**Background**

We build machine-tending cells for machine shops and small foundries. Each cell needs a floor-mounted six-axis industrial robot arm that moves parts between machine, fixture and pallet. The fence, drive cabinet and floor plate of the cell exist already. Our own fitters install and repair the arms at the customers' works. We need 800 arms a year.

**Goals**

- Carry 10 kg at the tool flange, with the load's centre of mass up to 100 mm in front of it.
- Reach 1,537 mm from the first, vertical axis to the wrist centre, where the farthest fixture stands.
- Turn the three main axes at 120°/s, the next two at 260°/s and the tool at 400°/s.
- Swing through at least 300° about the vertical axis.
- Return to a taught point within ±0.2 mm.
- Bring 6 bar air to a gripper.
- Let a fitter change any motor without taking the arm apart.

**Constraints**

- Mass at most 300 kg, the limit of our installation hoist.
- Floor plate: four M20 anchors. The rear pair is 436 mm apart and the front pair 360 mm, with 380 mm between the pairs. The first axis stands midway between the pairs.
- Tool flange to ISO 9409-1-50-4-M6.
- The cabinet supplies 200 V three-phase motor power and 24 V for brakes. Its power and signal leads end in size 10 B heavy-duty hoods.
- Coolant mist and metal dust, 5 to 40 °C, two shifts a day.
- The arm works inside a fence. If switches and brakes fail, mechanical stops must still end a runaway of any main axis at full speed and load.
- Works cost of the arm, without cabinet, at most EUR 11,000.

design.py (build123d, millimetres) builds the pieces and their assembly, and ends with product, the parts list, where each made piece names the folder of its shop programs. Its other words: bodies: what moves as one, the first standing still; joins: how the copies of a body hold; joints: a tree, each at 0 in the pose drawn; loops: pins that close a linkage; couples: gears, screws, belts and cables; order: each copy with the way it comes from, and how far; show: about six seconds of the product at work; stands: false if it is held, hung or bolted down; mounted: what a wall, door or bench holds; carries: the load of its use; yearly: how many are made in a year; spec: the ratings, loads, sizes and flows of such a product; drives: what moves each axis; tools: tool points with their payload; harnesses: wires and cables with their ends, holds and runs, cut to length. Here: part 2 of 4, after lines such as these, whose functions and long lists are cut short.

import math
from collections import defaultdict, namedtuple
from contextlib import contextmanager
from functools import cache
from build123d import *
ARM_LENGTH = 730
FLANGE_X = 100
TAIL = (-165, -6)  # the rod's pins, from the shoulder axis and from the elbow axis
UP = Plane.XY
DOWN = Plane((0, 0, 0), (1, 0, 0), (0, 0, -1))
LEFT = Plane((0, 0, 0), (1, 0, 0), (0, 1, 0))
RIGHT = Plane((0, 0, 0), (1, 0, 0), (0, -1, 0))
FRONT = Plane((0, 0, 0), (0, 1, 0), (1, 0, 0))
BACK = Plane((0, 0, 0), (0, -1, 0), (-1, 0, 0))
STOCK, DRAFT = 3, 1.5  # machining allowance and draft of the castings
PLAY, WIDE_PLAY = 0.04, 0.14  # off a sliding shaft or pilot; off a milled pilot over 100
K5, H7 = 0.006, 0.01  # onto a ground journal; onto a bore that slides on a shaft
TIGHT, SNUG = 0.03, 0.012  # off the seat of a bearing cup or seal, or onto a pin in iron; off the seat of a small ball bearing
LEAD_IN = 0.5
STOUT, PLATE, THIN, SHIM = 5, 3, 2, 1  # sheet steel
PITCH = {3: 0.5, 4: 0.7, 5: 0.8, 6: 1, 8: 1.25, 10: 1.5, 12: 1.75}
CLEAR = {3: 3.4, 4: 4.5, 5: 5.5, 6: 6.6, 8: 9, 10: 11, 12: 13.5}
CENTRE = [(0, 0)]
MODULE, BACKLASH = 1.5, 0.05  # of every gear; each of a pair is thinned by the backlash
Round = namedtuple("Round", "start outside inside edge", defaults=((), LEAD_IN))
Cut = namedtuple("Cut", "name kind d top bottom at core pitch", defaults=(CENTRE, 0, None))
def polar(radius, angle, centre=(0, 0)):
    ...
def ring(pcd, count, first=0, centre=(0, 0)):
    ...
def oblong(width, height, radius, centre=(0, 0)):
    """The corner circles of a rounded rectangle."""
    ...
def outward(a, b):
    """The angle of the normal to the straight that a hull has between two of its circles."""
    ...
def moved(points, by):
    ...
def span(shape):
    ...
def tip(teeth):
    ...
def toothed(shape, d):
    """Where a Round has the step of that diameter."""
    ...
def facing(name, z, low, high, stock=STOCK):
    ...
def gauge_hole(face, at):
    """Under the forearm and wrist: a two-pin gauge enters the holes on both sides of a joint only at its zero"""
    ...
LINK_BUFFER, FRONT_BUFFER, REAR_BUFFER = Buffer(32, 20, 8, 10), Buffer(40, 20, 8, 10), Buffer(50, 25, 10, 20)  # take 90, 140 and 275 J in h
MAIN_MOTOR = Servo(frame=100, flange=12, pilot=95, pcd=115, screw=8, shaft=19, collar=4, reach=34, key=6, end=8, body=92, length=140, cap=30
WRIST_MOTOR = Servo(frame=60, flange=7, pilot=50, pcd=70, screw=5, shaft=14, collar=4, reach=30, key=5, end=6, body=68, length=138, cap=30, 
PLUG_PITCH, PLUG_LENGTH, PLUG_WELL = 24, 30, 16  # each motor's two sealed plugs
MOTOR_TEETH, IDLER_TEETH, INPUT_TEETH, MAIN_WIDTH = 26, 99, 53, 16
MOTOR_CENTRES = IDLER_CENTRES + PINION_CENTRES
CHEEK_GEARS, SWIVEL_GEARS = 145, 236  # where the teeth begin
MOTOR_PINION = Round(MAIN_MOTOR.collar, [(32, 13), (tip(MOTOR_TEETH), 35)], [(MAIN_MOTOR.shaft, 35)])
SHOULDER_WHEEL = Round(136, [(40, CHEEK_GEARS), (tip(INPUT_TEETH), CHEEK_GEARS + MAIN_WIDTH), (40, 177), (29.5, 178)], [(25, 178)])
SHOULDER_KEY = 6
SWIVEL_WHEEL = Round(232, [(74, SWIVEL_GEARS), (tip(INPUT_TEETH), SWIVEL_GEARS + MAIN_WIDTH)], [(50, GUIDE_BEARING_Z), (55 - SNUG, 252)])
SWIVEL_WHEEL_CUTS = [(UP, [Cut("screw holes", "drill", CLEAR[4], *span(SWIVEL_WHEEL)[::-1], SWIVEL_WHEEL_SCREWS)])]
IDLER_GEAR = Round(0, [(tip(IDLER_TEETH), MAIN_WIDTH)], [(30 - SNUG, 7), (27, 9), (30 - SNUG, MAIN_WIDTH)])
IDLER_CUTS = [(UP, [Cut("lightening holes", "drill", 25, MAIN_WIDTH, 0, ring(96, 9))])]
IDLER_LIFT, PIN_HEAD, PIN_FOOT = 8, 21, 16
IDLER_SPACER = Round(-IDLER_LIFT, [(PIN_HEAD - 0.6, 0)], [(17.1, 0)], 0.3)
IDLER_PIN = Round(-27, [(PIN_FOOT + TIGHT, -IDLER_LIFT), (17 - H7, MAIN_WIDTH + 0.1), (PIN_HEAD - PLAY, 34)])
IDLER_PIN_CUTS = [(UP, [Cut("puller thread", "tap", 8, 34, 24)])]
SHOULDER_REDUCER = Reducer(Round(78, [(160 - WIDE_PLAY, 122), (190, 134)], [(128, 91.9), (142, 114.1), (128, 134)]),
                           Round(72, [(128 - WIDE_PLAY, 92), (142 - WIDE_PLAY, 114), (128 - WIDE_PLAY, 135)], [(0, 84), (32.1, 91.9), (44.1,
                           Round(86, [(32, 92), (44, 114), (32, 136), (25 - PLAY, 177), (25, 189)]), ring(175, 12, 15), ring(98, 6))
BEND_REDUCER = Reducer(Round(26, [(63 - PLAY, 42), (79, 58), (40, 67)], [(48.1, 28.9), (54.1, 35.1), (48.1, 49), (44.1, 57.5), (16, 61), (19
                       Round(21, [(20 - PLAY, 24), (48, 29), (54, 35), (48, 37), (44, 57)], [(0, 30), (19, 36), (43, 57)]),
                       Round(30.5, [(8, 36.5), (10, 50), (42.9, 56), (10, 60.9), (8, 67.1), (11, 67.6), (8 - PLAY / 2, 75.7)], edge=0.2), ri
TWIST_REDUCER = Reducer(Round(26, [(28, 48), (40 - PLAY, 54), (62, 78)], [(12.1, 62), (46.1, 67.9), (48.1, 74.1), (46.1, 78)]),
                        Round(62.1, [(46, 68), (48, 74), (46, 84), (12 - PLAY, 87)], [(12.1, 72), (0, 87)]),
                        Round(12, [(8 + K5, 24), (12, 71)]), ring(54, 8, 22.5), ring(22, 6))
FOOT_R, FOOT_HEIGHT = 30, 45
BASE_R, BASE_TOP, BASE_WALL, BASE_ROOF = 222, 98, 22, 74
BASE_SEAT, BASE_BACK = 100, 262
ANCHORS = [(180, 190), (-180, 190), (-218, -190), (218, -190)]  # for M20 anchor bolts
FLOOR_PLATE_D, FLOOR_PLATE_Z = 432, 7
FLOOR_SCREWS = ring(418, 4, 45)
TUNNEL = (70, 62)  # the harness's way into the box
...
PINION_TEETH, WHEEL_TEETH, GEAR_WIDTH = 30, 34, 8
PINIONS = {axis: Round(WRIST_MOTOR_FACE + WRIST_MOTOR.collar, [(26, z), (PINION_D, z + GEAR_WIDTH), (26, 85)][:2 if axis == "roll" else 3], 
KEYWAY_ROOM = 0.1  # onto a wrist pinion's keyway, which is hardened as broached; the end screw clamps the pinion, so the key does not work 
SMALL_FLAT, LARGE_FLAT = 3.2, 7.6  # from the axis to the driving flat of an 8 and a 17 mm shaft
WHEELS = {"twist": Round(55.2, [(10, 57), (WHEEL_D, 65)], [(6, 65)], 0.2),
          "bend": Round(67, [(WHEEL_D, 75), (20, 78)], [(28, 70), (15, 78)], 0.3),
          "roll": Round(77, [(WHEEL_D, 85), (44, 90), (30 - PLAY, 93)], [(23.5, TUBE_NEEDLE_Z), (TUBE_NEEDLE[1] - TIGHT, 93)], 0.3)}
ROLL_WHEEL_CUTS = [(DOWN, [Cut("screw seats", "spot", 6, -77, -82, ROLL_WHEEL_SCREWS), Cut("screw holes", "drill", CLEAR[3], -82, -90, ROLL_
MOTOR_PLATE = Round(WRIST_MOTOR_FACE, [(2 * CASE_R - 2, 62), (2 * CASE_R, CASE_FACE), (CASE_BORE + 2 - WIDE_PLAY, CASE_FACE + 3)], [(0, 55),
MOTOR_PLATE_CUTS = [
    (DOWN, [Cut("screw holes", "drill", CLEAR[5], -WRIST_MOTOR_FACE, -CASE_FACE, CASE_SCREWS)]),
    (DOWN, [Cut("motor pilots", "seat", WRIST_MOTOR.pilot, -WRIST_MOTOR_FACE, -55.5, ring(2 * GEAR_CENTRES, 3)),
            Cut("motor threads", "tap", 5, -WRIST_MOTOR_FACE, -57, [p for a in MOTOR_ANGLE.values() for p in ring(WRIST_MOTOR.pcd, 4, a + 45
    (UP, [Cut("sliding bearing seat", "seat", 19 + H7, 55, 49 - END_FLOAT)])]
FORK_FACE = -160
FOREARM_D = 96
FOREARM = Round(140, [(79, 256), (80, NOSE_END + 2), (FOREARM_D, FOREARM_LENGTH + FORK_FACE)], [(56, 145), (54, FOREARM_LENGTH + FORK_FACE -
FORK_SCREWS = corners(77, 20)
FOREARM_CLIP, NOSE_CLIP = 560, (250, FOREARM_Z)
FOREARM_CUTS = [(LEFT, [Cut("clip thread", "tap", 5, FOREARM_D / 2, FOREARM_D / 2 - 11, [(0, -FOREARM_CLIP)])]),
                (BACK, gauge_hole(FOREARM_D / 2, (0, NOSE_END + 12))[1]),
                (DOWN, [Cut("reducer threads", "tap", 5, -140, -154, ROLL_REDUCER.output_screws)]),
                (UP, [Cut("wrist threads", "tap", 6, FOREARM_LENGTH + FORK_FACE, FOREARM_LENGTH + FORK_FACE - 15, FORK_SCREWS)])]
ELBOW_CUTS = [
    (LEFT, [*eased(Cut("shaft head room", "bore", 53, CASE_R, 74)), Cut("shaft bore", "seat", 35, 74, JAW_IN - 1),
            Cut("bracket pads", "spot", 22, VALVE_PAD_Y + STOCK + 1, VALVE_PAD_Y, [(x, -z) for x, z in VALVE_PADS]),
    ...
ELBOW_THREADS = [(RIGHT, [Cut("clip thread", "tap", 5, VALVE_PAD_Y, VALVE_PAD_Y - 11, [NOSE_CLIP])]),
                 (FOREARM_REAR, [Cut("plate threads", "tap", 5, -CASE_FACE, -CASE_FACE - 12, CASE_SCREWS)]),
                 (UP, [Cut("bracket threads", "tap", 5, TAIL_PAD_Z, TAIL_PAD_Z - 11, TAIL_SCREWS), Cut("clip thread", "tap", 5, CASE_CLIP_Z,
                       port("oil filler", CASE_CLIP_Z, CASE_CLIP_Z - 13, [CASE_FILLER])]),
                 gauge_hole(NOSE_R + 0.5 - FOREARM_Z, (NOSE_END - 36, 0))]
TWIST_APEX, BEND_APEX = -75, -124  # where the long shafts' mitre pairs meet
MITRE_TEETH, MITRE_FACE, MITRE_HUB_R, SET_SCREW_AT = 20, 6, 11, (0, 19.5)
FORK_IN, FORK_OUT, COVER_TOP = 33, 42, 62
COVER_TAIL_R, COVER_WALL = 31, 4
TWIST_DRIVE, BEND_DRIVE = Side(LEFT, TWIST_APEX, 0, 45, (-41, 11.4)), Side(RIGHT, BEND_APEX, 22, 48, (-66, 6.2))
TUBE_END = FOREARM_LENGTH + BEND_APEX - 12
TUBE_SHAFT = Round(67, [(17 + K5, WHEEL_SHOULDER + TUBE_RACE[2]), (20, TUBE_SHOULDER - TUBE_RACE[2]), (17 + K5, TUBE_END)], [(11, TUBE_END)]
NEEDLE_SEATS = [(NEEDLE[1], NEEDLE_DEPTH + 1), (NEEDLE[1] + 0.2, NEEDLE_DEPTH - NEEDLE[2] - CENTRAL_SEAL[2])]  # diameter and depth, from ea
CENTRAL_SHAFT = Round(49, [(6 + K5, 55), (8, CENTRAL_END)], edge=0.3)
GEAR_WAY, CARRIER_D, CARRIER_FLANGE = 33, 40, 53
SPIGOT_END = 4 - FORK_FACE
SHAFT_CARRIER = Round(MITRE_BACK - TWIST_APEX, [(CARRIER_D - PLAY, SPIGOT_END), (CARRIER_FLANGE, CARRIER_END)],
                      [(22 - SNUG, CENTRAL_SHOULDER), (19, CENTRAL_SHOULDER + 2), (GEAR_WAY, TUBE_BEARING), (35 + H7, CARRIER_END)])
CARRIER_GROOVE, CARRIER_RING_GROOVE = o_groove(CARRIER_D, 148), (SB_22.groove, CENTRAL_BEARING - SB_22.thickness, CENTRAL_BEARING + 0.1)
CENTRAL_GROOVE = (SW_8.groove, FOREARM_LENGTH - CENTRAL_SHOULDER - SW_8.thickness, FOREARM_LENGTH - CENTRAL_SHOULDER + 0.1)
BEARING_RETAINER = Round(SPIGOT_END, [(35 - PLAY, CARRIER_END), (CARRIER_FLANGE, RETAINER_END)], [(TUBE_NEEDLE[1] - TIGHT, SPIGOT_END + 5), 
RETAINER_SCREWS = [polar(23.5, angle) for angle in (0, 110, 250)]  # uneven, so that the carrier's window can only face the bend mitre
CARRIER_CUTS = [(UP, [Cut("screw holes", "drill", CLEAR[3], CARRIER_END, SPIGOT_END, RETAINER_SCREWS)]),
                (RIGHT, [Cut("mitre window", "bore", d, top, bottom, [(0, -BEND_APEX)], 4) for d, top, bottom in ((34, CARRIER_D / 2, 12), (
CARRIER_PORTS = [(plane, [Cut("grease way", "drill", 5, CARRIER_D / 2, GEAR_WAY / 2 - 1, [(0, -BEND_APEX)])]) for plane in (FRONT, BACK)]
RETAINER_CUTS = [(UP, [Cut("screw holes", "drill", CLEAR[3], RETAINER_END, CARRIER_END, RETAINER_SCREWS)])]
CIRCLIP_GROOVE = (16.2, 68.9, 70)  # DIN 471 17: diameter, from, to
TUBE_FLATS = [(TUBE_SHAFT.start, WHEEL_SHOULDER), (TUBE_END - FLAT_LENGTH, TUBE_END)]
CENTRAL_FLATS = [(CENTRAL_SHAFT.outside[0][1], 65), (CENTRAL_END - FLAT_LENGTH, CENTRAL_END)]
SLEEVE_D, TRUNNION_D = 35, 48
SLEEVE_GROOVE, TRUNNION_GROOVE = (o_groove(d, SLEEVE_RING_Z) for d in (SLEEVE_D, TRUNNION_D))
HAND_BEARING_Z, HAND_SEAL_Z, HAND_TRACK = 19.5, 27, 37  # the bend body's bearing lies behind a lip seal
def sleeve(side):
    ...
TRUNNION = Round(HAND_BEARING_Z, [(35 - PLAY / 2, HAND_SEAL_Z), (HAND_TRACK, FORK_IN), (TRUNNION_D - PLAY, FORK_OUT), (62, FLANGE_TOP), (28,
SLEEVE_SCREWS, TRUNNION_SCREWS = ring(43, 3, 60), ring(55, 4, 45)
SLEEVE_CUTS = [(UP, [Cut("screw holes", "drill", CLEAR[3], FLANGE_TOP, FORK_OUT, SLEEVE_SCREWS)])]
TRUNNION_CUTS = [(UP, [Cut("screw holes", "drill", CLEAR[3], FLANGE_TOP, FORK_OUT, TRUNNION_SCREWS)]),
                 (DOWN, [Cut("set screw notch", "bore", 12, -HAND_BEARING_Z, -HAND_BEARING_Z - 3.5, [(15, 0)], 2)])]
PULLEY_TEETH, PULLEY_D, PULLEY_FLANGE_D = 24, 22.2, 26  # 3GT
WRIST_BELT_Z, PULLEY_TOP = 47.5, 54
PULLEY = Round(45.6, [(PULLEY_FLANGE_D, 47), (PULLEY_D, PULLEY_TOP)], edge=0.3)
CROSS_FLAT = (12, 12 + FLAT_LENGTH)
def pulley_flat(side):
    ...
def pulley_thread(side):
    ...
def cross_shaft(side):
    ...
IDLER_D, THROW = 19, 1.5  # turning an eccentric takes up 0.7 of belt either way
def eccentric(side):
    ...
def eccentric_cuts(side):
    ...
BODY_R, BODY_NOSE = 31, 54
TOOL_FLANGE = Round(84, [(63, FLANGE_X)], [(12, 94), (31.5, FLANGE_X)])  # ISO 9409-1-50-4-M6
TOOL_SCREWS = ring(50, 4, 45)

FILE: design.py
FLANGE_CUTS = [(UP, [Cut("screw seats", "spot", 7.5, 94, 89.5, TWIST_REDUCER.output_screws),
                     Cut("screw holes", "drill", CLEAR[4], 89.5, 84, TWIST_REDUCER.output_screws),
                     Cut("tool threads", "tap", 6, FLANGE_X, 82, TOOL_SCREWS), Cut("dowel hole", "ream", 6, FLANGE_X, 92, [(0, 25)])])]
FLANGE_GAUGE = [(RIGHT, gauge_hole(31.5, (0, 92))[1])]


def drive_screws(side):
    return moved(SLEEVE_SCREWS, (side.apex, 0)) + moved([side.idler], (THROW, 0))


def cover_screws(side):
    return [(x, way * y) for x, y in ([(-44, 32), (-92, 27)] if side is BEND_DRIVE else [(-42, 31)]) for way in (1, -1)]


FORK_REAR = Plane((0, 0, 0), (0, 0, 1), (-1, 0, 0))
FORK_AHEAD = Plane((0, 0, 0), (0, 0, 1), (1, 0, 0))
FORK_CUTS = [
    (RIGHT, [facing("cheek", FORK_OUT, (-170, -52), (52, 52)),
             Cut("reducer pilot", "seat", 63, FORK_OUT, FORK_IN - 1), Cut("sleeve bore", "seat", SLEEVE_D, FORK_OUT, 6, [(BEND_APEX, 0)], 28),
             Cut("sleeve and idler threads", "tap", 3, FORK_OUT, FORK_IN - 1, drive_screws(BEND_DRIVE)),
             Cut("reducer and cover threads", "tap", 4, FORK_OUT, FORK_IN - 2, BEND_REDUCER.case_screws + cover_screws(BEND_DRIVE))]),
    (LEFT, [facing("cheek", FORK_OUT, (-170, -52), (52, 52)),
            Cut("trunnion bore", "seat", TRUNNION_D, FORK_OUT, FORK_IN - 1), Cut("sleeve bore", "seat", SLEEVE_D, FORK_OUT, 6, [(TWIST_APEX, 0)], 28),
            Cut("trunnion, sleeve and idler threads", "tap", 3, FORK_OUT, FORK_IN - 1, TRUNNION_SCREWS + drive_screws(TWIST_DRIVE)),
            Cut("cover threads", "tap", 4, FORK_OUT, FORK_IN - 2, cover_screws(TWIST_DRIVE))]),
    (FORK_REAR, [facing("spigot end", SPIGOT_END, (-50, -50), (50, 50), STOCK + 1),
                 Cut("spigot", "spigot", 56 - PLAY, SPIGOT_END, -FORK_FACE, core=100),
                 Cut("gear way", "bore", GEAR_WAY, SPIGOT_END, -TWIST_APEX, core=26),
                 Cut("carrier seat", "seat", CARRIER_D, SPIGOT_END, SHAFT_CARRIER.start - 1, core=GEAR_WAY),
                 Cut("carrier threads", "tap", 3, SPIGOT_END, SPIGOT_END - 10, RETAINER_SCREWS),
                 Cut("screw holes", "drill", CLEAR[6], -FORK_FACE, -FORK_FACE - 30, FORK_SCREWS)]),
    (FORK_AHEAD, [Cut("screw wells", "spot", 11, -70, FORK_FACE + 28, FORK_SCREWS)])]
# Each mitre chamber is filled to a third with 00 fluid grease from above, and drains below; warming by 40 K raises its air to 0.16 bar, which the lip seals hold.
# Its joint faces take liquid gasket. Hand and hose sweep the fork, so its ports have flush screws
FORK_GREASE = [Plane((x, 0, side * z), (0, 1, 0), (lean, 0, side)) for x, z, lean in ((BEND_APEX, FOREARM_D / 2, 0), (-66, 21, 1)) for side in (1, -1)]
FORK_THREADS = [*[(plane, grease_way(0, -depth, CENTRE)) for plane, depth in zip(FORK_GREASE, (33, 33, 16, 16))], gauge_hole(TWIST_DRIVE.radius + 1.2, (0, -37.5))]
BODY_GREASE = [plane.offset(BODY_R + 0.5) for plane in (UP, DOWN)]
BODY_CUTS = [
    (LEFT, [facing("bearing side", BODY_R, (-34, -34), (60, 34)), Cut("gear room", "bore", 43, BODY_R, -18.5), Cut("bearing and seal seat", "seat", 47 - SNUG, BODY_R, HAND_BEARING_Z, core=43),
            Cut("reducer pilot", "seat", 20, -18.5, -25), Cut("screw holes", "drill", CLEAR[4], -18.5, -25, BEND_REDUCER.output_screws)]),
    (RIGHT, [Cut("reducer face", "bore", 66, BODY_R + 1, 24)]),
    (FRONT, [facing("nose", BODY_NOSE, (-34, -34), (34, 34), STOCK + 1), Cut("gear way", "bore", 34, BODY_NOSE, 8), Cut("reducer pilot", "seat", 40, BODY_NOSE, 46, core=34),
             Cut("reducer threads", "tap", 3, BODY_NOSE, BODY_NOSE - 8, TWIST_REDUCER.case_screws)])]
BODY_THREADS = [*[(plane, [Cut("grease thread", "tap", 6, 0, -13)]) for plane in BODY_GREASE], gauge_hole(BODY_R, (44, 0))]


def cover_cuts(side):
    seat = 50 + side.rise
    return [(DOWN, [facing("rim", -FORK_OUT, (side.apex - 34, -50), (50, 50), 2), Cut("screw holes", "drill", CLEAR[4], -FORK_OUT, -seat - 2, cover_screws(side))]),
            (UP, [Cut("screw seats", "spot", 8, COVER_TOP + side.rise, seat, cover_screws(side))])]


# ================================================================ Features
def hull(plane, circles):
    """A sketch: the taut outline round circles (x, y, radius), listed anticlockwise. A negative radius presses in from outside."""
    with BuildSketch(plane) as sketch:
        if len(circles) == 1:
            with Locations(circles[0][:2]):
                Circle(circles[0][2])
        else:
            pairs = list(zip(circles, circles[1:] + circles[:1]))
            normals = [outward(a, b) for a, b in pairs]
            with BuildLine():
                for k, (a, b) in enumerate(pairs):
                    come, turn = normals[k - 1], (normals[k] - normals[k - 1]) % math.copysign(360, a[2])
                    ThreePointArc(*(polar(a[2], come + turn * part, a) for part in (0, 0.5, 1)))
                    Line(polar(a[2], normals[k], a), polar(b[2], normals[k], b))
            make_face()
    return sketch.sketch


def outline(plane, points, radius=0):
    """A sketch: a polygon with rounded corners."""
    with BuildSketch(plane) as sketch:
        Polygon(*points, align=None)
        if radius:
            fillet(sketch.vertices(), radius)
    return sketch.sketch


def pad(plane, circles, z0, z1, draft=0, edge=0, mode=Mode.ADD):
    """Extrudes a hull from z0 to z1, narrowing by the draft, with its far edge rounded."""
    with BuildPart() as part:
        extrude(hull(plane.offset(z0), circles), z1 - z0)
        if draft:
            sides = [face for face in part.faces() if abs(face.normal_at().dot(plane.z_dir)) < 0.5]
            add(part.solid().draft(sides, plane.offset(z0), math.copysign(draft, z1 - z0)), mode=Mode.REPLACE)
        if edge:
            fillet([e for e in part.edges() if abs(plane.to_local_coords(e @ 0.5).Z - z1) < 0.01], edge)
    add(part.part, mode=mode)


def discs(plane, d, z0, z1, at=CENTRE, mode=Mode.ADD):
    with Locations(*[plane.location * Pos(x, y, (z0 + z1) / 2) for x, y in at]):
        Cylinder(d / 2, abs(z1 - z0), mode=mode)


def block(plane, low, high, mode=Mode.ADD):
    with Locations(plane.location * Pos(*low)):
        Box(*(b - a for a, b in zip(low, high)), align=Align.MIN, mode=mode)


def spun(plane, points, mode=Mode.ADD):
    """Revolves (radius, z) or (radius, z, corner radius) points about the plane's normal."""
    with BuildSketch(Plane(plane.origin, plane.x_dir, -plane.y_dir)) as section:
        Polygon(*[p[:2] for p in points], align=None)
        for r, z, radius in (p for p in points if len(p) == 3):
            fillet(section.vertices().sort_by_distance((r, z, 0))[0], radius)
    revolve(section.sketch, Axis(plane.origin, plane.z_dir), mode=mode)


def spun_across(plane, points, pull):
    """A round body whose axis lies in the mould's parting: from there both ends fall away by 1.2 degrees."""
    reach, low, high = max(p[0] for p in points) + 1, min(p[1] for p in points), max(p[1] for p in points)
    fall = reach * math.tan(math.radians(1.2))
    ends = [(0, low), (reach, low + fall), (reach, high - fall), (0, high), (-reach, high - fall), (-reach, low + fall)]
    with BuildPart() as part:
        spun(plane, points)
        extrude(outline(Plane(plane.origin, pull.z_dir, pull.z_dir.cross(plane.z_dir)), ends), reach, both=True, mode=Mode.INTERSECT)
    add(part.part)


def contour(shape, inside=False):
    """The (radius, z) points of a Round's outside or inside, with every free corner chamfered."""
    steps, way = (shape.inside or [(0, shape.outside[-1][1])], -1) if inside else (shape.outside, 1)
    points, z0 = [], shape.start
    for k, (d, z1) in enumerate(steps):
        drops = [way * (d - steps[n][0]) / 2 if 0 <= n < len(steps) else shape.edge for n in (k - 1, k + 1)]
        a, b = (shape.edge if d and drop >= shape.edge else 0 for drop in drops)
        points += [(d / 2 - way * a, z0), (d / 2, z0 + a), (d / 2, z1 - b), (d / 2 - way * b, z1)]
        z0 = z1
    return list(dict.fromkeys(points))


def turned(shape):
    spun(UP, contour(shape) + contour(shape, inside=True)[::-1])


def machine(setups):
    """Takes the machined features off, side by side."""
    for plane, cuts in setups:
        for cut in cuts:
            r = cut.d / 2
            if cut.kind == "face":
                block(plane, (*cut.at[0], cut.bottom), (*cut.at[1], cut.top + 1), Mode.SUBTRACT)
                continue
            if cut.kind in ("land", "side"):
                pad(plane, cut.at, cut.bottom, cut.top, mode=Mode.SUBTRACT)
                continue
            points = [(0, cut.top), (r, cut.top), (r, cut.bottom), (0, cut.bottom)]
            if cut.kind in ("seat", "mouth"):
                points[1:2] = [(r + LEAD_IN, cut.top), (r, cut.top - LEAD_IN)]
            if cut.kind == "tap":
                pitch = cut.pitch or PITCH[cut.d]
                core, floor = r - pitch / 2, cut.bottom - 2 * pitch
                points[3:] = [(core, cut.bottom), (core, floor), (0, floor - 0.36 * core)]
            if cut.kind == "spigot":
                points = [(r, cut.top), (cut.core / 2, cut.top), (cut.core / 2, cut.bottom), (r, cut.bottom)]
            with BuildPart(mode=Mode.PRIVATE) as tool:
                spun(UP, points)
            add([tool.part.moved(plane.location * Pos(x, y)) for x, y in cut.at], mode=Mode.SUBTRACT)


def holes(d, z0, z1, at=CENTRE):
    discs(UP, d, z0, z1, at, Mode.SUBTRACT)


def groove(d, z0, z1):
    """Round a shaft; d is the diameter of its floor."""
    spun(UP, [(d / 2, z0), (d, z0), (d, z1), (d / 2, z1)], Mode.SUBTRACT)


def keyway_top(shaft, key):
    """From the axis to the floor of a hub's keyway, DIN 6885."""
    return shaft / 2 + key / 2 - 0.2


def keyway(shaft, key, room, z0, z1):
    block(UP, (0, -(key + room) / 2, z0), (keyway_top(shaft, key), (key + room) / 2, z1), Mode.SUBTRACT)


def feather(shaft, key, z0, z1):
    block(UP, (0, (PLAY - key) / 2, z0), (keyway_top(shaft, key) - 0.3, (key - PLAY) / 2, z1))


def flatted_bore(d, flat, z0, z1):
    with BuildSketch(UP.offset(z0)) as bore:
        Circle(d / 2)
        with Locations((flat + d / 2, 0)):
            Rectangle(d, d, mode=Mode.SUBTRACT)
    extrude(bore.sketch, z1 - z0, mode=Mode.SUBTRACT)


def flats(height, *spans):
    for z0, z1 in spans:
        block(UP, (height, -10, z0), (height + 5, 10, z1), Mode.SUBTRACT)


def half_gap(teeth, radius):
    """Half the angle of the gap between two 20 degree involute teeth, at that radius."""
    pitch = MODULE * teeth / 2
    angles = [math.acos(min(pitch * math.cos(math.radians(20)) / r, 1)) for r in (radius, pitch)]
    here, there = (math.tan(a) - a for a in angles)
    return math.degrees(math.pi / (2 * teeth) + BACKLASH / (2 * pitch) + here - there)


def spur_teeth(teeth, z0, z1):
    pitch = MODULE * teeth / 2
    radii = [pitch - 1.25 * MODULE, max(pitch * math.cos(math.radians(20)), pitch - 1.1 * MODULE), pitch, pitch + 1.1 * MODULE]
    left, right = ([polar(r, 180 / teeth + side * half_gap(teeth, r)) for r in radii] for side in (1, -1))
    with BuildPart(mode=Mode.PRIVATE) as gap:
        with BuildSketch(UP.offset(z0)):
            with BuildLine():
                Polyline(left[1], left[0], right[0], right[1])
                ThreePointArc(*right[1:])
                Line(right[3], left[3])
                ThreePointArc(*left[1:])
            make_face()
        extrude(amount=z1 - z0, dir=(0, 0, 1))
    add([gap.part.rotate(Axis.Z, 360 * k / teeth) for k in range(teeth)], mode=Mode.SUBTRACT)


def box_loft(rows, radius, mode=Mode.ADD):
    """Lofts box sections (z, x0, x1, y0, y1) whose sides lean in from x = 0 by 2.2 degrees of draft."""
    slope, sections = math.tan(math.radians(2.2)), []
    for z, x0, x1, y0, y1 in rows:
        with BuildSketch(UP.offset(z)) as section:
            Polygon((0, y0), (x1, y0 + slope * x1), (x1, y1 - slope * x1), (0, y1), (x0, y1 + slope * x0), (x0, y0 - slope * x0), align=None)
            fillet([v for v in section.vertices() if abs(v.X) > 1], radius)
        sections.append(section.sketch)
    loft(sections, ruled=True, mode=mode)


# ================================================================ Castings, with their machining stock
@cache
def base_casting():
    with BuildPart() as part:
        pad(UP, [(x, y, FOOT_R) for x, y in ANCHORS], -STOCK, FOOT_HEIGHT, DRAFT, 4)
        pad(UP, [(0, 0, BASE_R + 2)], -STOCK, BASE_TOP, DRAFT, 8)
        fillet(part.edges(Select.NEW), 8)
        pad(UP, oblong(184, 80, 8, (0, 40 - BASE_BACK - STOCK)), -STOCK, TUNNEL_TOP, 1, 4)
        fillet(part.edges(Select.NEW), 5)
        pad(UP, [(0, 0, 113)], BASE_TOP - 1, BASE_SEAT + STOCK, 5)
        pad(UP, oblong(60, 68, 12, (0, STOP_AT[1] - 10)), BASE_TOP - 1, BASE_SEAT + STOCK, 5)
        with BuildPart(mode=Mode.SUBTRACT):  # the ribbed hollow
            pad(UP, [(0, 0, BASE_R - BASE_WALL)], -STOCK, BASE_ROOF, 2, 10)
            for angle in range(0, 360, 60):
                pad(UP, [(*polar(125, angle), 9), (*polar(BASE_R, angle), 9)], BASE_ROOF + 1, 24, 2, 4, Mode.SUBTRACT)
            pad(UP, [(x, STOP_AT[1], 21) for x in (-10, 10)], BASE_ROOF + 1, 44, 2, 4, Mode.SUBTRACT)
            pad(UP, oblong(TUNNEL[0], 140, 14, (0, -230)), -STOCK, TUNNEL[1], 2, 8)
            pad(UP, [(0, 0, 88)], BASE_ROOF - 1, BASE_SEAT + STOCK + 1, 2)
    return part.part


@cache
def box_casting():
    with BuildPart() as part:
        pad(RIGHT, oblong(*BOX_SIZE, 10, (0, BOX_Z)), BOX_MOUTH + STOCK, BASE_BACK + 3, 1, 5)
        pad(RIGHT, oblong(180, 80, 8, (0, 49)), BASE_BACK + 3, BASE_BACK - STOCK, 3)
        with BuildPart(mode=Mode.SUBTRACT):
            pad(RIGHT, oblong(BOX_SIZE[0] - 2 * BOX_WALL - 2, BOX_SIZE[1] - 2 * BOX_WALL, 8, (0, BOX_Z)), BOX_MOUTH + STOCK, BASE_BACK + 10, 2, 4)
            for x, z in PLATE_SCREWS:
                pad(RIGHT, [(x, z, 11)], BASE_BACK, BOX_MOUTH + STOCK, 2, mode=Mode.SUBTRACT)
    return part.part


@cache
def turret_room():
    """The chamber over the swivel reducer, and the tunnel along which the idler slides to its place"""
    roof, mouth = SWIVEL_GEARS + MAIN_WIDTH + CORE_GAP, IDLER_ROOM_R - 1
    with BuildPart() as room:
        spun(UP, [(0, 160), (46, 160), (46, 190), (104, 190, 8), (104, 224, 8), (mouth, 224, 6), (mouth, LID_Z + 6), (0, LID_Z + 6)])
        pad(UP, [(0, 0, mouth - 1), (*SWIVEL_IDLER_AT, IDLER_ROOM_R)], roof, 200, edge=8)
        pad(UP, [(*SWIVEL_IDLER_AT, 52), (*SWIVEL_MOTOR_AT, 49)], roof, 200, edge=8)
        discs(UP, 88, 250, LID_Z + 6, [SWIVEL_MOTOR_AT])
        pad(UP, [(*SWIVEL_IDLER_AT, 21)], 186, SWIVEL_GEARS - CORE_GAP, 3, mode=Mode.SUBTRACT)
    return room.part

@cache
def turret_casting():
    rear_stop, front_stop = SHOULDER_STOPS
    with BuildPart() as part:
        saddle = [(0, 36, NECK_R), (0, -36, NECK_R)]
        loft([hull(UP.offset(BOWL_Z), [(0, 1, NECK_R - 5), (0, -1, NECK_R - 5)]), hull(UP.offset(TURRET_PARTING), saddle)])
        pad(UP, saddle, TURRET_PARTING, 310, 3, 40)
        pad(FRONT, oblong(2 * CHEEK_IN + 2, 200, 14, (0, DECK_Z + 100)), -150, 150, mode=Mode.SUBTRACT)
        pad(UP, [(*SWIVEL_MOTOR_AT, SWIVEL_BOSS_R + 3)], 310, LID_Z - 3, DRAFT, mode=Mode.SUBTRACT)
        pad(UP, [(0, 0, NECK_R - 0.5)], TURRET_PARTING, SKIRT_Z, 1)
        pad(UP, oblong(44, 46, 10, FLAG_AT), 196, SKIRT_Z, 1)  # switch flag
        pad(UP, [(-120, 0, 10), (-STOP_AT[1] - 3, 0, 10)], 200, DOG_Z + 2, 1)  # stop dog
        pad(UP, DECK, TURRET_PARTING, DECK_TOP, DECK_DRAFT, 8)
        pad(UP, DECK, TURRET_PARTING, 184, DECK_DRAFT, 12)
        pad(UP, [(0, 0, LID_D / 2 + 1)], DECK_Z, LID_Z + STOCK, DRAFT)
        pad(UP, [(*SWIVEL_MOTOR_AT, SWIVEL_BOSS_R - 3)], 250, LID_Z + STOCK, DRAFT)
        with BuildPart():  # the front buffer's anvil
            for z, edge in ((LID_Z - 4, 0), (212, 8)):
                pad(UP, oblong(57, FRONT_BUFFER.d + 8, 10, (108, front_stop.origin.Y)), TURRET_PARTING, z, 3, edge)
            block(front_stop, (-50, -50, 0), (50, 50, 50), Mode.SUBTRACT)
        for side, plane in CHEEKS.items():
            pad(plane, [(0, 0, CHEEK_R), (MOTOR_CENTRES, 0, LOBE_R)], CHEEK_OUT + STOCK, CHEEK_STEP, DRAFT, 8)
            pad(plane, [(0, 0, CHEEK_BOSS_R), (MOTOR_CENTRES, 0, LOBE_R - 10)], CHEEK_STEP + 1, CHEEK_IN, DRAFT, 5)
            with BuildPart():  # back rib; the left one has a shelf for the rear buffer
                pad(RIGHT, [(-74, 462, 13), (-58, 262, 13), (-30, 262, 13), (-40, 400, 13)], -side * 150, -side * 92, DRAFT, 7)
                if side > 0:
                    pad(RIGHT, [(-100, 446, 13), (-72, 352, 13), (-55, 400, 13), (-68, 446, 13)], -102, -54, DRAFT, 10)
                    block(rear_stop, (-50, -50, 0), (50, CHEEK_IN + 2 - rear_stop.origin.Y, 50), Mode.SUBTRACT)
                    holes(2 * SWIVEL_BOSS_R + 2, 330, 470, [SWIVEL_MOTOR_AT])
                    for size, floor in ((PIN_HEAD + 7, 330), (46, 422)):  # ways in for the idler's pin, and for the spindle that drills its hole
                        holes(size, floor, 470, [SWIVEL_IDLER_AT])
                    discs(SHOULDER_SWITCH, 26, SWITCH_SEAT, SWITCH_SEAT + 50, mode=Mode.SUBTRACT)
                holes(LID_D + 8, LID_Z - 1, 470)
            with BuildPart(mode=Mode.SUBTRACT):  # gear pocket
                pad(plane, [(0, 0, 74), (MOTOR_CENTRES, 0, 64)], CHEEK_OUT + STOCK, 125, 3, 6)
                pad(plane, [(*CHEEK_IDLER_AT, 21)], 120, CHEEK_GEARS - CORE_GAP, 3, mode=Mode.SUBTRACT)
                pad(plane, [(*CHEEK_IDLER_AT, IDLER_ROOM_R)], CHEEK_OUT + STOCK, CHEEK_GEARS - CORE_GAP, DRAFT, 4)
                pad(plane, [(*CHEEK_IDLER_AT, IDLER_ROOM_R - 4), (MOTOR_CENTRES - 4, 0, 64)], CHEEK_OUT + STOCK, CHEEK_GEARS - CORE_GAP, DRAFT, 4)  # keeps the rim even
                pad(plane, [(0, 0, 93.5)], CHEEK_OUT + STOCK, 125, DRAFT)
                discs(plane, 154, CHEEK_IN - 1, 126)
        for plane in LIFTING_EYES:
            pad(plane, EYE_PAD, -1, STOCK, DRAFT)
        pad(UP, [(0, 0, 115)], SKIRT_Z - STOCK, 165, DRAFT, 8, Mode.SUBTRACT)
        add(turret_room(), mode=Mode.SUBTRACT)
    return part.part


def dome_casting(dome):
    with BuildPart() as part:
        for rows in (dome.rows[:2], dome.rows[1:]):
            loft([hull(UP.offset(z), [(0, 0, r), (x, 0, skirt)]) for z, r, x, skirt in rows])
        pad(UP, [(0, 0, 72)], dome.top, dome.top + 5.5, 3)  # chucking boss
        if dome is HIGH_DOME:
            pad(UP, [(*EAR_AT, EAR_R), (EAR_AT[0], -90, EAR_R)], dome.rows[0][0], EAR_TOP, 2, 6)
        scoop = HOUSING_PLATE + STOCK
        spun(Plane((MOTOR_CENTRES, 0, 0)), [(0, 160), (43, 160), (44, scoop), (69, scoop), (92, 240), (0, 240)], Mode.SUBTRACT)
        spun(UP, [(0, 160), (95, 160), *dome.hollow, (33, 173), (0, 173)], Mode.SUBTRACT)
    return part.part


def root_lug(mode=Mode.ADD):
    """Stands out of the arm's open root, so that its harness clip and earth wire are screwed on from behind"""
    pad(BACK, [(*ROOT_EARTH, 10), (-60, ROOT_CLIP[1], 14)], -ROOT_CLIP_X, -ROOT_CLIP_X - 16, mode=mode)


@cache
def arm_room():
    with BuildPart() as room:
        box_loft(ARM_ROOM, 8)
        pad(BACK, ARM_WINDOW, 10, 42)
        root_lug(Mode.SUBTRACT)
        x, y, z = REAR_STRIKE
        pad(BACK, [(-y, z, REAR_BUFFER.d / 2 + 8)], -x, -x - 18, 3, 4, Mode.SUBTRACT)  # the wall is thicker where the rear buffer meets it
    return room.part


@cache
def arm_skin():
    with BuildPart() as part:
        box_loft(ARM_ROWS, 13)
        spun_across(LEFT, [(0, HUB_IN - 1), (HUB_BOSS_R - 11, HUB_IN - 1), (HUB_BOSS_R, HUB_IN + 4, 7), (HUB_BOSS_R, HUB_STEP + 9), (0, HUB_STEP + 9)], BACK)
        spun_across(LEFT, [(0, HUB_STEP - 1), (HUB_R - 18, HUB_STEP - 1), (HUB_R, HUB_STEP + 6, 9), (HUB_R, HUB_OUT - 3, 4), (HUB_R - 7, HUB_OUT + 4), (0, HUB_OUT + 4)], BACK)
        spun(LEFT, [(0, HUB_STEP), (78, HUB_STEP), (79, HUB_OUT), (HUB_R, HUB_OUT), (HUB_R, HUB_OUT + 5), (0, HUB_OUT + 5)], Mode.SUBTRACT)
        root_lug()
        for plinth, lug in ((62, LUG_HALF), (-28, -LUG_HALF)):
            pad(FRONT, oblong(36, 60, 8, (-28, LUG_AT[1] + 8)), 0, plinth, 2, 5)
            pad(FRONT, [(*LUG_AT, 19), (-36, LUG_AT[1] + 6, 25)], 0, lug, 2)
        pad(BACK, oblong(NECK_EAR[1] - NECK_EAR[0], 26, 3, (-sum(NECK_EAR) / 2, NECK_CLIP[1])), 0, 9 - NECK_CLIP[0], 1)
        half = HEAD_HALF + STOCK
        spun_across(LEFT.shift_origin((0, 0, ARM_LENGTH)), [(0, -half), (HEAD_R, -half, 3), (HEAD_R, half, 3), (0, half)], BACK)
        fillet(part.edges(Select.NEW), 5)
    return part.part


@cache
def crank_casting():
    with BuildPart() as part:
        spun(RIGHT, [(0, HUB_IN - STOCK), (HUB_BOSS_R - 1, HUB_IN - STOCK, 8), (HUB_BOSS_R, HUB_STEP - 2, 5), (HUB_R, HUB_STEP), (HUB_R - 1, HUB_OUT, 5),
                     (79, HUB_OUT), (78, HUB_STEP), (0, HUB_STEP)])
        pad(RIGHT, [(0, 0, 70), (*TAIL, BOSS_R)], HUB_STEP, HUB_IN - STOCK, DRAFT, 6)
        fillet(part.edges(Select.NEW), 3)
        for angle, way in zip(LINK_ENDS, (1, -1)):  # at each end a horn meets the buffer as its toe covers the switch
            arm, face = Plane(Rot(0, -angle, 0) * RIGHT.location), LUG_HALF + LINK_BUFFER.height
            pad(arm, [(way * (face + 10), LUG_AT[1] + 16, 10), (way * (face + 27), 55, 27)], HUB_STEP, HUB_IN - STOCK, DRAFT)
            pad(arm, oblong(50, 84, 8, (way * 25, LINK_SWITCH[1] - 33)), HUB_STEP, HUB_IN - STOCK, DRAFT)
    return part.part


@cache
def rod_casting(lug=ROD_D / 2):
    with BuildPart() as part:
        with BuildLine(Plane.YZ) as path:
            FilletPolyline(*ROD_LINE, radius=120)
        with BuildSketch():
            Circle(ROD_D / 2)
        sweep(path=path.line)
        half = EYE_HALF + STOCK
        for z in (0, ARM_LENGTH):
            spun_across(LEFT.shift_origin((0, 0, z)), [(0, -half), (EYE_R, -half), (EYE_R, half), (0, half)], BACK)
            fillet(part.edges(Select.NEW), 3)
        for at in ROD_NIPPLES:
            pad(BACK, [(*at, 8)], 16, ROD_NIPPLE_SEAT, 5)
        for z in ROD_LUGS:
            for side in (1, -1):
                pad(BACK, oblong(*ROD_LUG, (0, z)), 0, side * lug, 1.2)
    return part.part


@cache
def elbow_room():
    with BuildPart() as room:
        spun(FOREARM_AXIS, [(0, 60), (70, 60), (70, 105, 4), (44, 105), (44, NOSE_END + 10), (0, NOSE_END + 10)])
    return room.part


@cache
def elbow_skin():
    with BuildPart() as part:
        for side in (1, -1):
            with BuildPart() as jaw:
                extrude(outline(RIGHT.offset(side * JAW_IN), JAW_OUTLINE, 8), side * (JAW_OUT - JAW_IN), taper=DRAFT)
                fillet(jaw.faces().sort_by(Axis.Y)[0 if side > 0 else -1].edges(), 4)
            pad(RIGHT, [(0, 0, BOSS_R + 1)], side * JAW_IN, side * CASE_R, DRAFT, 4)
            pad(RIGHT, oblong(104, 60, 8, (132, 78)), 0, side * 52, DRAFT, 4)
        pad(RIGHT, TAIL_OUTLINE, HUB_IN + 2, JAW_OUT - 2, DRAFT, 5)
        pad(RIGHT, [(*TAIL, BOSS_R)], HUB_IN + 2, TAIL_OUT, DRAFT, 8)
        fillet(part.edges(Select.NEW), 5)
        pad(RIGHT, oblong(38, 30, 4, (-125, TAIL_PAD_Z - 12)), HUB_IN + 8, JAW_OUT - 3, DRAFT)
        pad(RIGHT, [(*TAIL, 23)], HUB_IN + 2, HUB_IN - STOCK, 5)
        rear, nose = CASE_FACE - STOCK - 1, NOSE_END + STOCK + 1
        spun_across(FOREARM_AXIS, [(0, rear), (CASE_R, rear), (CASE_R, 118, 12), (NOSE_R + 2, 134, 10), (NOSE_R, nose), (0, nose)], RIGHT)
        pad(RIGHT, [(*NOSE_CLIP, 9)], 50, VALVE_PAD_Y, 3)
        fillet(part.edges(Select.NEW), 3)
        for x, z in VALVE_PADS:
            pad(LEFT, [(x, -z, 10)], 48, VALVE_PAD_Y + STOCK, 3)
            fillet(part.edges(Select.NEW), 3)
    return part.part


def fork_gap(reach):
    """The room between the fork's cheeks, in which the bend body swings 135 degrees each way."""
    return [(-48, -3), (-48 - reach, -3 - reach), (reach, -3 - reach), (reach, 3 + reach), (-48 - reach, 3 + reach), (-48, 3)]


@cache
def fork_room():
    """The cored ways to the mitre gears"""
    with BuildPart() as room:
        spun_across(FRONT, [(0, FORK_FACE - 36), (14, FORK_FACE - 36), (14, TWIST_APEX - 3), (0, TWIST_APEX - 3)], RIGHT)
        for side in (TWIST_DRIVE, BEND_DRIVE):
            pad(side.plane, [(side.apex, 0, 15)], 8, FORK_OUT + 24, 2)
    return room.part


@cache
def fork_casting():
    with BuildPart() as part:
        spun_across(FRONT, [(0, FORK_FACE - 7), (FOREARM_D / 2, FORK_FACE - 7), (FOREARM_D / 2, -70, 100), (40, -10), (0, -10)], RIGHT)
        for side in (TWIST_DRIVE, BEND_DRIVE):
            pad(side.plane, [(0, 0, side.radius + 2), (side.apex, 0, COVER_TAIL_R + 2)], 0, FORK_OUT + STOCK, DRAFT)
        extrude(outline(RIGHT, fork_gap(60), 4), FORK_IN, both=True, mode=Mode.SUBTRACT)
        block(RIGHT, (-180, -60, -FORK_OUT - STOCK), (60, 60, FORK_OUT + STOCK), Mode.INTERSECT)
        add(fork_room(), mode=Mode.SUBTRACT)
    return part.part


@cache
def body_casting():
    with BuildPart() as part:
        spun(LEFT, [(0, -27), (BODY_R - 0.2, -27), (BODY_R + 0.5, 0), (BODY_R - 0.4, BODY_R + STOCK), (0, BODY_R + STOCK)])
        spun_across(FRONT, [(0, 0), (BODY_R - 4, 0), (BODY_R - 0.3, 40), (BODY_R - 0.3, BODY_NOSE + STOCK), (0, BODY_NOSE + STOCK)], LEFT)
    return part.part


@cache
def cover_casting(side):
    top = COVER_TOP + side.rise
    with BuildPart() as part:
        pad(UP, [(0, 0, side.radius), (side.apex, 0, COVER_TAIL_R)], FORK_OUT - 2, top, 3, 11)
        with BuildPart(mode=Mode.SUBTRACT):
            pad(UP, [(0, 0, side.radius - COVER_WALL), (side.apex, 0, COVER_TAIL_R - COVER_WALL)], FORK_OUT - 2, top - COVER_WALL, 3, 7)
            for x, y in cover_screws(side):
                pad(UP, [(x, y, 7), (x, 1.4 * y, 7)], top, FORK_OUT - 2, 3, mode=Mode.SUBTRACT)
    return part.part


# ================================================================ Cast pieces
def machined(casting, setups, room=None):
    with BuildPart() as part:
        add(casting)
        if room:
            add(room, mode=Mode.SUBTRACT)
        machine(setups)
    return part.part


def make_base():
    return machined(base_casting(), BASE_JIG + BASE_CUTS)


def make_connector_box():
    return machined(box_casting(), BOX_CUTS)


def make_turret():
    return machined(turret_casting(), TURRET_JIG + TURRET_CUTS + TURRET_THREADS)


def make_shoulder_housing():
    return machined(dome_casting(HIGH_DOME), HOUSING_CUTS)


def make_crank_cover():
    return machined(dome_casting(LOW_DOME), CRANK_COVER_CUTS)


def make_lower_arm():
    return machined(arm_skin(), ARM_JIG + ARM_CUTS + ARM_THREADS, arm_room())


def make_crank():
    return machined(crank_casting(), CRANK_JIG + CRANK_CUTS + CRANK_THREADS)


def make_rod():
    return machined(rod_casting(), ROD_CUTS + ROD_THREADS)


def make_elbow_housing():
    return machined(elbow_skin(), ELBOW_CUTS + ELBOW_THREADS, elbow_room())


def make_wrist_fork():
    return machined(fork_casting(), FORK_CUTS + FORK_THREADS)


def make_bend_body():
    return machined(body_casting(), BODY_CUTS + BODY_THREADS)


def make_twist_cover():
    return machined(cover_casting(TWIST_DRIVE), cover_cuts(TWIST_DRIVE))


def make_bend_cover():
    return machined(cover_casting(BEND_DRIVE), cover_cuts(BEND_DRIVE))


# ================================================================ Turned pieces
def round_piece(shape, setups=(), grooves=()):
    with BuildPart() as part:
        turned(shape)
        for sizes in grooves:
            groove(*sizes)
        machine(setups)
    return part.part


def spur_gear(shape, teeth, setups=(), key=0, room=0):
    with BuildPart() as part:
        turned(shape)
        machine(setups)
        if key:
            keyway(shape.inside[0][0], key, room, *span(shape))
        spur_teeth(teeth, *toothed(shape, tip(teeth)))
    return part.part


def make_motor_pinion():
    return spur_gear(MOTOR_PINION, MOTOR_TEETH, key=MAIN_MOTOR.key)


def make_idler_gear():
    return spur_gear(IDLER_GEAR, IDLER_TEETH, IDLER_CUTS)


def make_shoulder_wheel():
    return spur_gear(SHOULDER_WHEEL, INPUT_TEETH, key=SHOULDER_KEY)


def make_swivel_wheel():
    return spur_gear(SWIVEL_WHEEL, INPUT_TEETH, SWIVEL_WHEEL_CUTS)


def make_idler_pin():
    return round_piece(IDLER_PIN, IDLER_PIN_CUTS)


def make_idler_spacer():
    return round_piece(IDLER_SPACER)


def make_stop_pin():
    return round_piece(STOP_PIN)


def make_buffer_seat():
    return round_piece(BUFFER_SEAT)


def make_guide_tube():
    return round_piece(GUIDE_TUBE, GUIDE_CUTS)


def make_rod_pin():
    return round_piece(ROD_PIN, ROD_PIN_CUTS)


def make_eye_spacer():
    return round_piece(EYE_SPACER)


def make_twist_eccentric():
    return round_piece(eccentric(TWIST_DRIVE), eccentric_cuts(TWIST_DRIVE))


def make_bend_eccentric():
    return round_piece(eccentric(BEND_DRIVE), eccentric_cuts(BEND_DRIVE))


def make_elbow_shaft():
    return round_piece(ELBOW_SHAFT, ELBOW_SHAFT_CUTS)


def make_elbow_sleeve():
    return round_piece(ELBOW_SLEEVE)


def make_elbow_spacer():
    return round_piece(ELBOW_SPACER)


def make_motor_plate():
    return round_piece(MOTOR_PLATE, MOTOR_PLATE_CUTS)


def pinion(axis):
    return spur_gear(PINIONS[axis], PINION_TEETH, key=WRIST_MOTOR.key, room=KEYWAY_ROOM)


def make_roll_pinion():
    return pinion("roll")


def make_bend_pinion():
    return pinion("bend")


def make_twist_pinion():
    return pinion("twist")


def make_roll_wheel():
    return spur_gear(WHEELS["roll"], WHEEL_TEETH, ROLL_WHEEL_CUTS)


def flatted_wheel(axis, bore, flat):
    with BuildPart() as part:
        add(spur_gear(WHEELS[axis], WHEEL_TEETH))
        flatted_bore(bore + H7, flat + H7, *span(WHEELS[axis]))
    return part.part


def make_bend_wheel():
    return flatted_wheel("bend", 17, LARGE_FLAT)


def make_twist_wheel():
    return flatted_wheel("twist", 8, SMALL_FLAT)


def make_forearm():
    return round_piece(FOREARM, FOREARM_CUTS)


def make_tube_shaft():
    with BuildPart() as part:
        turned(TUBE_SHAFT)
        groove(*CIRCLIP_GROOVE)
        for bore, depth in NEEDLE_SEATS:
            holes(bore, TUBE_SHAFT.start, TUBE_SHAFT.start + depth)
            holes(bore, TUBE_END - depth, TUBE_END)
        flats(LARGE_FLAT, *TUBE_FLATS)
    return part.part

def make_central_shaft():
    with BuildPart() as part:
        turned(CENTRAL_SHAFT)
        groove(*CENTRAL_GROOVE)
        flats(SMALL_FLAT, *CENTRAL_FLATS)
    return part.part


def make_shaft_carrier():
    with BuildPart() as part:
        turned(SHAFT_CARRIER)
        groove(*CARRIER_GROOVE)
        holes(*CARRIER_RING_GROOVE)
        machine(CARRIER_CUTS + CARRIER_PORTS)
    return part.part


def make_bearing_retainer():
    return round_piece(BEARING_RETAINER, RETAINER_CUTS)


def pulley_shaft(shape, side, *more_flats):
    with BuildPart() as part:
        turned(shape)
        flats(SMALL_FLAT, pulley_flat(side), *more_flats)
        machine([(UP, [pulley_thread(side)])])
    return part.part


def make_twist_cross_shaft():
    return pulley_shaft(cross_shaft(TWIST_DRIVE), TWIST_DRIVE, CROSS_FLAT)


def make_bend_cross_shaft():
    return pulley_shaft(cross_shaft(BEND_DRIVE), BEND_DRIVE, CROSS_FLAT)


def make_twist_sleeve():
    return round_piece(sleeve(TWIST_DRIVE), SLEEVE_CUTS, [SLEEVE_GROOVE])


def make_bend_sleeve():
    return round_piece(sleeve(BEND_DRIVE), SLEEVE_CUTS, [SLEEVE_GROOVE])


def make_trunnion():
    return round_piece(TRUNNION, TRUNNION_CUTS, [TRUNNION_GROOVE])


def make_tool_flange():
    return round_piece(TOOL_FLANGE, FLANGE_CUTS + FLANGE_GAUGE)


# ================================================================ Sheet pieces and the board
def make_floor_plate():
    with BuildPart() as part:
        discs(UP, FLOOR_PLATE_D, 0, PLATE)
        pad(UP, oblong(TUNNEL[0] - 6, 80, 4, (0, BASE_BACK - 42)), 0, PLATE)
        holes(CLEAR[5], 0, PLATE, FLOOR_SCREWS)
    return part.part


def make_connector_plate():
    with BuildPart() as part:
        pad(UP, oblong(*BOX_SIZE, 10, (0, BOX_Z)), 0, STOUT)
        for centre in SOCKETS:
            pad(UP, oblong(*SOCKET_CUTOUT, 2, centre), 0, STOUT, mode=Mode.SUBTRACT)
        pad(UP, oblong(*BATTERY_WINDOW, 3, BATTERY_AT), 0, STOUT, mode=Mode.SUBTRACT)
        holes(CLEAR[6], 0, STOUT, PLATE_SCREWS)
        holes(10.5, 0, STOUT, [AIR_AT])
        for d, at in CONNECTOR_PLATE_THREADS.items():
            holes(d, 0, STOUT, at)
    return part.part


def make_battery_cover():
    with BuildPart() as part:
        pad(UP, oblong(*BATTERY_COVER, 3), 0, THIN)
        pad(UP, BATTERY_STRIP, 0, THIN)
        holes(CLEAR[4], 0, THIN, BATTERY_SCREWS)
        holes(CLEAR[3], 0, THIN, BOARD_HOLES + BOARD_RESTS)
    return part.part


def make_battery_board():
    with BuildPart() as part:
        pad(UP, oblong(*BOARD_SIZE, BOARD_CORNER), 0, BOARD_THICKNESS)
        holes(3.2, 0, BOARD_THICKNESS, BOARD_HOLES)
        holes(2.64, 0, BOARD_THICKNESS, CELL_PEGS)
    return part.part


def make_turret_lid():
    with BuildPart() as part:
        discs(UP, LID_D, 0, STOUT)
        holes(round(GUIDE_TRACK) + GUIDE_FLOAT, 0, STOUT)
        holes(CLEAR[5], 0, STOUT, LID_SCREWS)
        holes(4, 0, STOUT, GUIDE_SCREWS)
        holes(5, 0, STOUT, MAST_SCREWS)
        holes(10, 0, STOUT, [LID_FILLER])
    return part.part


def make_arm_cover():
    with BuildPart() as part:
        pad(UP, oblong(*ARM_COVER, 5), 0, THIN)
        holes(GROMMET_HOLE, 0, THIN, [GROMMET_AT])
        block(UP, (-GROMMET_SLOT / 2, GROMMET_AT[1], 0), (GROMMET_SLOT / 2, ARM_COVER[1], THIN), Mode.SUBTRACT)
        fillet([edge for edge in part.edges().filter_by(Axis.Z) if math.isclose(abs(edge.center().X), GROMMET_SLOT / 2)], 1.5)
        holes(CLEAR[4], 0, THIN, ARM_COVER_SCREWS)
    return part.part


def make_shoulder_cap():
    with BuildPart() as part:
        discs(UP, CAP_D, 0, PLATE)
        holes(CLEAR[4], 0, PLATE, CAP_SCREWS)
    return part.part


def make_valve_bracket():
    with BuildPart() as part:
        extrude(outline(UP, VALVE_BRACKET, 3), STOUT)
        holes(CLEAR[6], 0, STOUT, VALVE_PADS)
        holes(CLEAR[4], 0, STOUT, VALVE_SCREWS)
    return part.part


def make_harness_bracket():
    foot = LID_TOP
    x0, x1 = MAST_OUTLINE[0][0], MAST_OUTLINE[1][0]
    with BuildPart() as part:
        with BuildSketch(FRONT.offset(x0)):
            with Locations((MAST_Y + MAST_BEND, foot + MAST_BEND)):
                Circle(MAST_BEND)
                Circle(MAST_BEND - STOUT, mode=Mode.SUBTRACT)
                Rectangle(MAST_BEND, MAST_BEND, align=Align.MAX, mode=Mode.INTERSECT)
        extrude(amount=x1 - x0)
        block(UP, (x0, MAST_Y + MAST_BEND, foot), (x1, MAST_FOOT, foot + STOUT))
        extrude(outline(RIGHT.offset(-MAST_Y), MAST_OUTLINE), -STOUT)
        holes(CLEAR[5], foot, foot + STOUT, MAST_SCREWS)
        discs(RIGHT, CLEAR[5], -MAST_Y - STOUT, -MAST_Y, MAST_CLIPS, Mode.SUBTRACT)
    return part.part


def make_rod_spacer():
    with BuildPart() as part:
        discs(UP, ROD_PIN.outside[0][0], 0, THIN)
        holes(PIVOT[0] + 0.2, 0, THIN)
    return part.part


def make_pulley_flange():
    with BuildPart() as part:
        discs(UP, PULLEY_FLANGE_D, 0, SHIM)
        holes(3.2, 0, SHIM)
    return part.part


def make_tail_bracket():
    with BuildPart() as part:
        pad(UP, [(*at, 10) for at in (*TAIL_SCREWS, TAIL_CLIP)], 0, STOUT)
        holes(CLEAR[5], 0, STOUT, TAIL_SCREWS)
        holes(5, 0, STOUT, [TAIL_CLIP])
    return part.part


# ================================================================ Bought parts
CAP_HEADS = {3: (5.5, 2.5), 4: (7, 3), 5: (8.5, 4), 6: (10, 5), 8: (13, 6), 10: (16, 8), 12: (18, 10)}  # ISO 4762: across, key
END_WASHERS = {6: (6.4, 17, 3), 8: (8.4, 23, 4), 10: (10.5, 28, 4)}  # DIN 6340
BUTTON_HEADS = {3: (5.7, 2), 4: (7.6, 2.5), 5: (9.5, 3), 6: (10.5, 4), 8: (14, 5)}  # ISO 7380


def hexagon(across, z0, z1, mode=Mode.ADD):
    extrude(outline(UP.offset(z0), ring(across / math.cos(math.pi / 6), 6)), z1 - z0, mode=mode)


def cap_screw(d, length):
    head, key = CAP_HEADS[d]
    with BuildPart() as part:
        spun(UP, [(0, -length), (d / 2 - 0.4, -length), (d / 2, 0.4 - length), (d / 2, 0), (head / 2, 0), (head / 2, 0.9 * d), (head / 2 - 0.1 * d, d), (0, d)])
        hexagon(key, 0.45 * d, d, Mode.SUBTRACT)
    return part.part


def button_screw(d, length):
    head, key = BUTTON_HEADS[d]
    with BuildPart() as part:
        spun(UP, [(0, -length), (d / 2 - 0.4, -length), (d / 2, 0.4 - length), (d / 2, 0), (head / 2, 0), (head / 2, 0.08 * d), (0.4 * head, 0.33 * d), (0.22 * head, 0.55 * d), (0, 0.55 * d)])
        hexagon(key, 0.2 * d, d, Mode.SUBTRACT)
    return part.part


def plain_ring(bore, outside, width, edge=0.3):
    return round_piece(Round(0, [(outside, width)], [(bore, width)], edge))


def bearing_ring(bore, outside, width, inner, taper=0):
    race = bore / 2 + 0.16 * (outside - bore) + (0 if inner else 0.2) + taper / 2
    seat, way = (bore / 2, 1) if inner else (outside / 2, -1)
    balls = [] if taper else [(race, 0.35 * width), (race + 0.1 * width, 0.5 * width), (race, 0.65 * width)]
    with BuildPart() as part:
        spun(UP, [(seat + 0.3 * way, 0), (race - taper, 0), *balls, (race + taper, width), (seat + 0.3 * way, width), (seat, width - 0.3), (seat, 0.3)])
    return part.part


def locknut():
    with BuildPart() as part:
        turned(Round(0, [(32, 9.5)], [(20, 9.5)]))
        with PolarLocations(16, 4):
            Box(4, 4, 20, mode=Mode.SUBTRACT)
    return part.part


def stack(m):
    return round(0.84 * m.frame)


def motor_frame(m):
    with BuildPart() as part:
        pad(UP, oblong(m.frame, m.frame, m.frame / 10), 0, -m.flange)
        discs(UP, m.pilot - PLAY, 0, 3)
        turned(Round(-m.length, [(m.body, -0.68 * m.length), (m.body - 2, -0.66 * m.length), (m.body, -m.flange - 8), (m.body - 2, -m.flange)], edge=0))
        if m is MAIN_MOTOR:  # brake terminal box, rating plate pad, and the ribs over the tie bolts
            pad(LEFT, oblong(34, 50, 4, (8, 92)), 38, 55, 2, 2)
            pad(RIGHT, oblong(26, 56, 4, (0, -96)), 40, 48, 2, 1)
            discs(UP, 14, -m.length, -0.45 * m.length, ring(m.body - 8.4, 4, 45))
        else:  # cooling ribs and rating plate pad
            with Locations((0, 0, -m.length / 2 - 6)), PolarLocations(m.body / 2, 4), GridLocations(0, 10, 1, 3):
                Box(9, 5, m.length - 32, mode=Mode.SUBTRACT)
            pad(FRONT, oblong(16, 44, 3, (5, 42 - m.length)), m.body / 2 - 6, m.body / 2 + 2, edge=1)
        holes(stack(m), 8 - m.length, -m.flange - 4)
        holes(m.shaft + 6.1, -m.length, 3)
        holes(CLEAR[m.screw], -m.flange, 0, ring(m.pcd, 4, 45))
        holes(2 * m.screw + 1, -m.length, -m.flange, ring(m.pcd, 4, 45))
    return part.part


def motor_stator(m):
    return round_piece(Round(-0.66 * m.length, [(stack(m) - 6, -0.58 * m.length), (stack(m), -0.22 * m.length), (stack(m) - 6, -0.14 * m.length)], [(0.52 * m.body, -0.14 * m.length)], 1))


def motor_brake(m):
    return round_piece(Round(8 - m.length, [(stack(m) - 4, -0.78 * m.length), (stack(m) - 16, -0.75 * m.length), (stack(m) - 4, -0.71 * m.length)], [(m.shaft + 8, -0.71 * m.length)]))


def motor_encoder(m):
    return round_piece(Round(-m.length - 22, [(0.7 * m.body, -m.length)], [(0, -m.length - 16), (8.2, -m.length)]))


def motor_rotor(m):
    journal = m.shaft + 6
    with BuildPart() as part:
        turned(Round(-m.length - 14, [(8, 1 - m.length), (journal, -0.58 * m.length), (0.5 * m.body, -0.22 * m.length), (journal, m.collar), (m.shaft - PLAY / 2, m.reach)]))
        feather(m.shaft, m.key, m.collar + 3, m.reach - 2)
        holes(m.end, m.reach - 20, m.reach)
    return part.part


def motor_sockets(m):
    """The seats of the power and the encoder plug: in wells under a main motor's nose, on the end of a wrist motor."""
    seat = Pos(70, 0, -m.length - PLUG_WELL) if m is MAIN_MOTOR else Pos(0, 0, -m.length - m.cap) * Rot(0, 180, 0)
    return [Plane(seat * Pos(0, side * PLUG_PITCH / 2)) for side in (1, -1)]


def motor_cap(m):
    with BuildPart() as part:
        pad(UP, [(0, 0, m.body / 2 + 2), (*polar(m.nose, m.nose_turn), m.nose_r)], -m.length, -m.length - m.cap, 2, 6)
        holes(0.7 * m.body + 2, -m.length - 23, -m.length)
        holes(CAP_HEADS[m.screw][0] + 1, -m.length - m.cap, -m.length, ring(m.pcd, 4, 45))  # flutes for a straight driver
        face = -m.length - m.cap
        for at in ring(m.body - 16, 4) if m is MAIN_MOTOR else ring(m.body - 14, 2):  # the cap's own screws lie sunk in it
            holes(7, face, face + 3, [at])
            with BuildPart():
                discs(UP, CAP_HEADS[3][0], face + 0.3, face + 3, [at])
                extrude(outline(UP.offset(face), ring(2.9, 6, centre=at)), 2, mode=Mode.SUBTRACT)
        for socket in motor_sockets(m):
            spun(socket, [(0, -6), (6, -6), (6, 0), (10.5, 0), (10.5, PLUG_WELL), (0, PLUG_WELL)], Mode.SUBTRACT)
    return part.part


def motor_plug(d):
    return round_piece(Round(-5.5, [(12, 0), (d, 22), (d - 5, PLUG_LENGTH)]))


def drilled(shape, *patterns):
    with BuildPart() as part:
        turned(shape)
        for pattern in patterns:
            holes(*pattern)
    return part.part


def shoulder_input():
    with BuildPart() as part:
        turned(SHOULDER_REDUCER.input)
        feather(25, SHOULDER_KEY, 142, 170)
        holes(10, 167, 189)
    return part.part


def timing_pulley():
    with BuildPart() as part:
        turned(PULLEY)
        holes(2.3, *toothed(PULLEY, PULLEY_D), ring(PULLEY_D, PULLEY_TEETH))
        holes(8 + H7, PULLEY.start, WRIST_BELT_Z)
        flatted_bore(8 + H7, SMALL_FLAT + H7, WRIST_BELT_Z, PULLEY_TOP)
    return part.part


def twist_input():
    with BuildPart() as part:
        turned(TWIST_REDUCER.input)
        flats(SMALL_FLAT, CROSS_FLAT)
    return part.part


def mitre_gear(bore, flat, back):
    """Straight teeth on a 45 degree cone whose apex is the origin."""
    pitch = MODULE * MITRE_TEETH / 2
    small, tip = 1 - MITRE_FACE / (pitch * math.sqrt(2)), MODULE / math.sqrt(2)
    with BuildPart() as gap:
        for f in (small - 0.1, 1.08):
            with BuildSketch(Plane((f * pitch, 0, f * pitch), (1, 0, -1), (1, 0, 1))):
                left, right = ([(f * h, side * f * w) for h, w in ((-1.9, 0.85), (0, 1.26), (1.8, 2.3))] for side in (1, -1))
                with BuildLine():
                    ThreePointArc(*left)
                    ThreePointArc(*right)
                    Line(left[0], right[0])
                    Line(left[2], right[2])
                make_face()
        loft()
    with BuildPart() as part:
        spun(UP, [(0, 12), (small * (pitch - 1.7), 12), (small * (pitch + tip), small * (pitch - tip)), (pitch + tip, pitch - tip), (pitch - 2.5, pitch + 2.5),
                  (MITRE_HUB_R, pitch + 2.5), (MITRE_HUB_R, back - 1), (bore / 2 + 1.7, back - 1), (bore / 2 + 1.7, back), (0, back)])
        add([gap.part.rotate(Axis.Z, (k + 0.5) * 360 / MITRE_TEETH) for k in range(MITRE_TEETH)], mode=Mode.SUBTRACT)
        flatted_bore(bore + H7, flat + H7, 11, 22)
        holes(bore + H7, 22, back)
        discs(FRONT, 3, flat, MITRE_HUB_R, [SET_SCREW_AT], Mode.SUBTRACT)
    return part.part
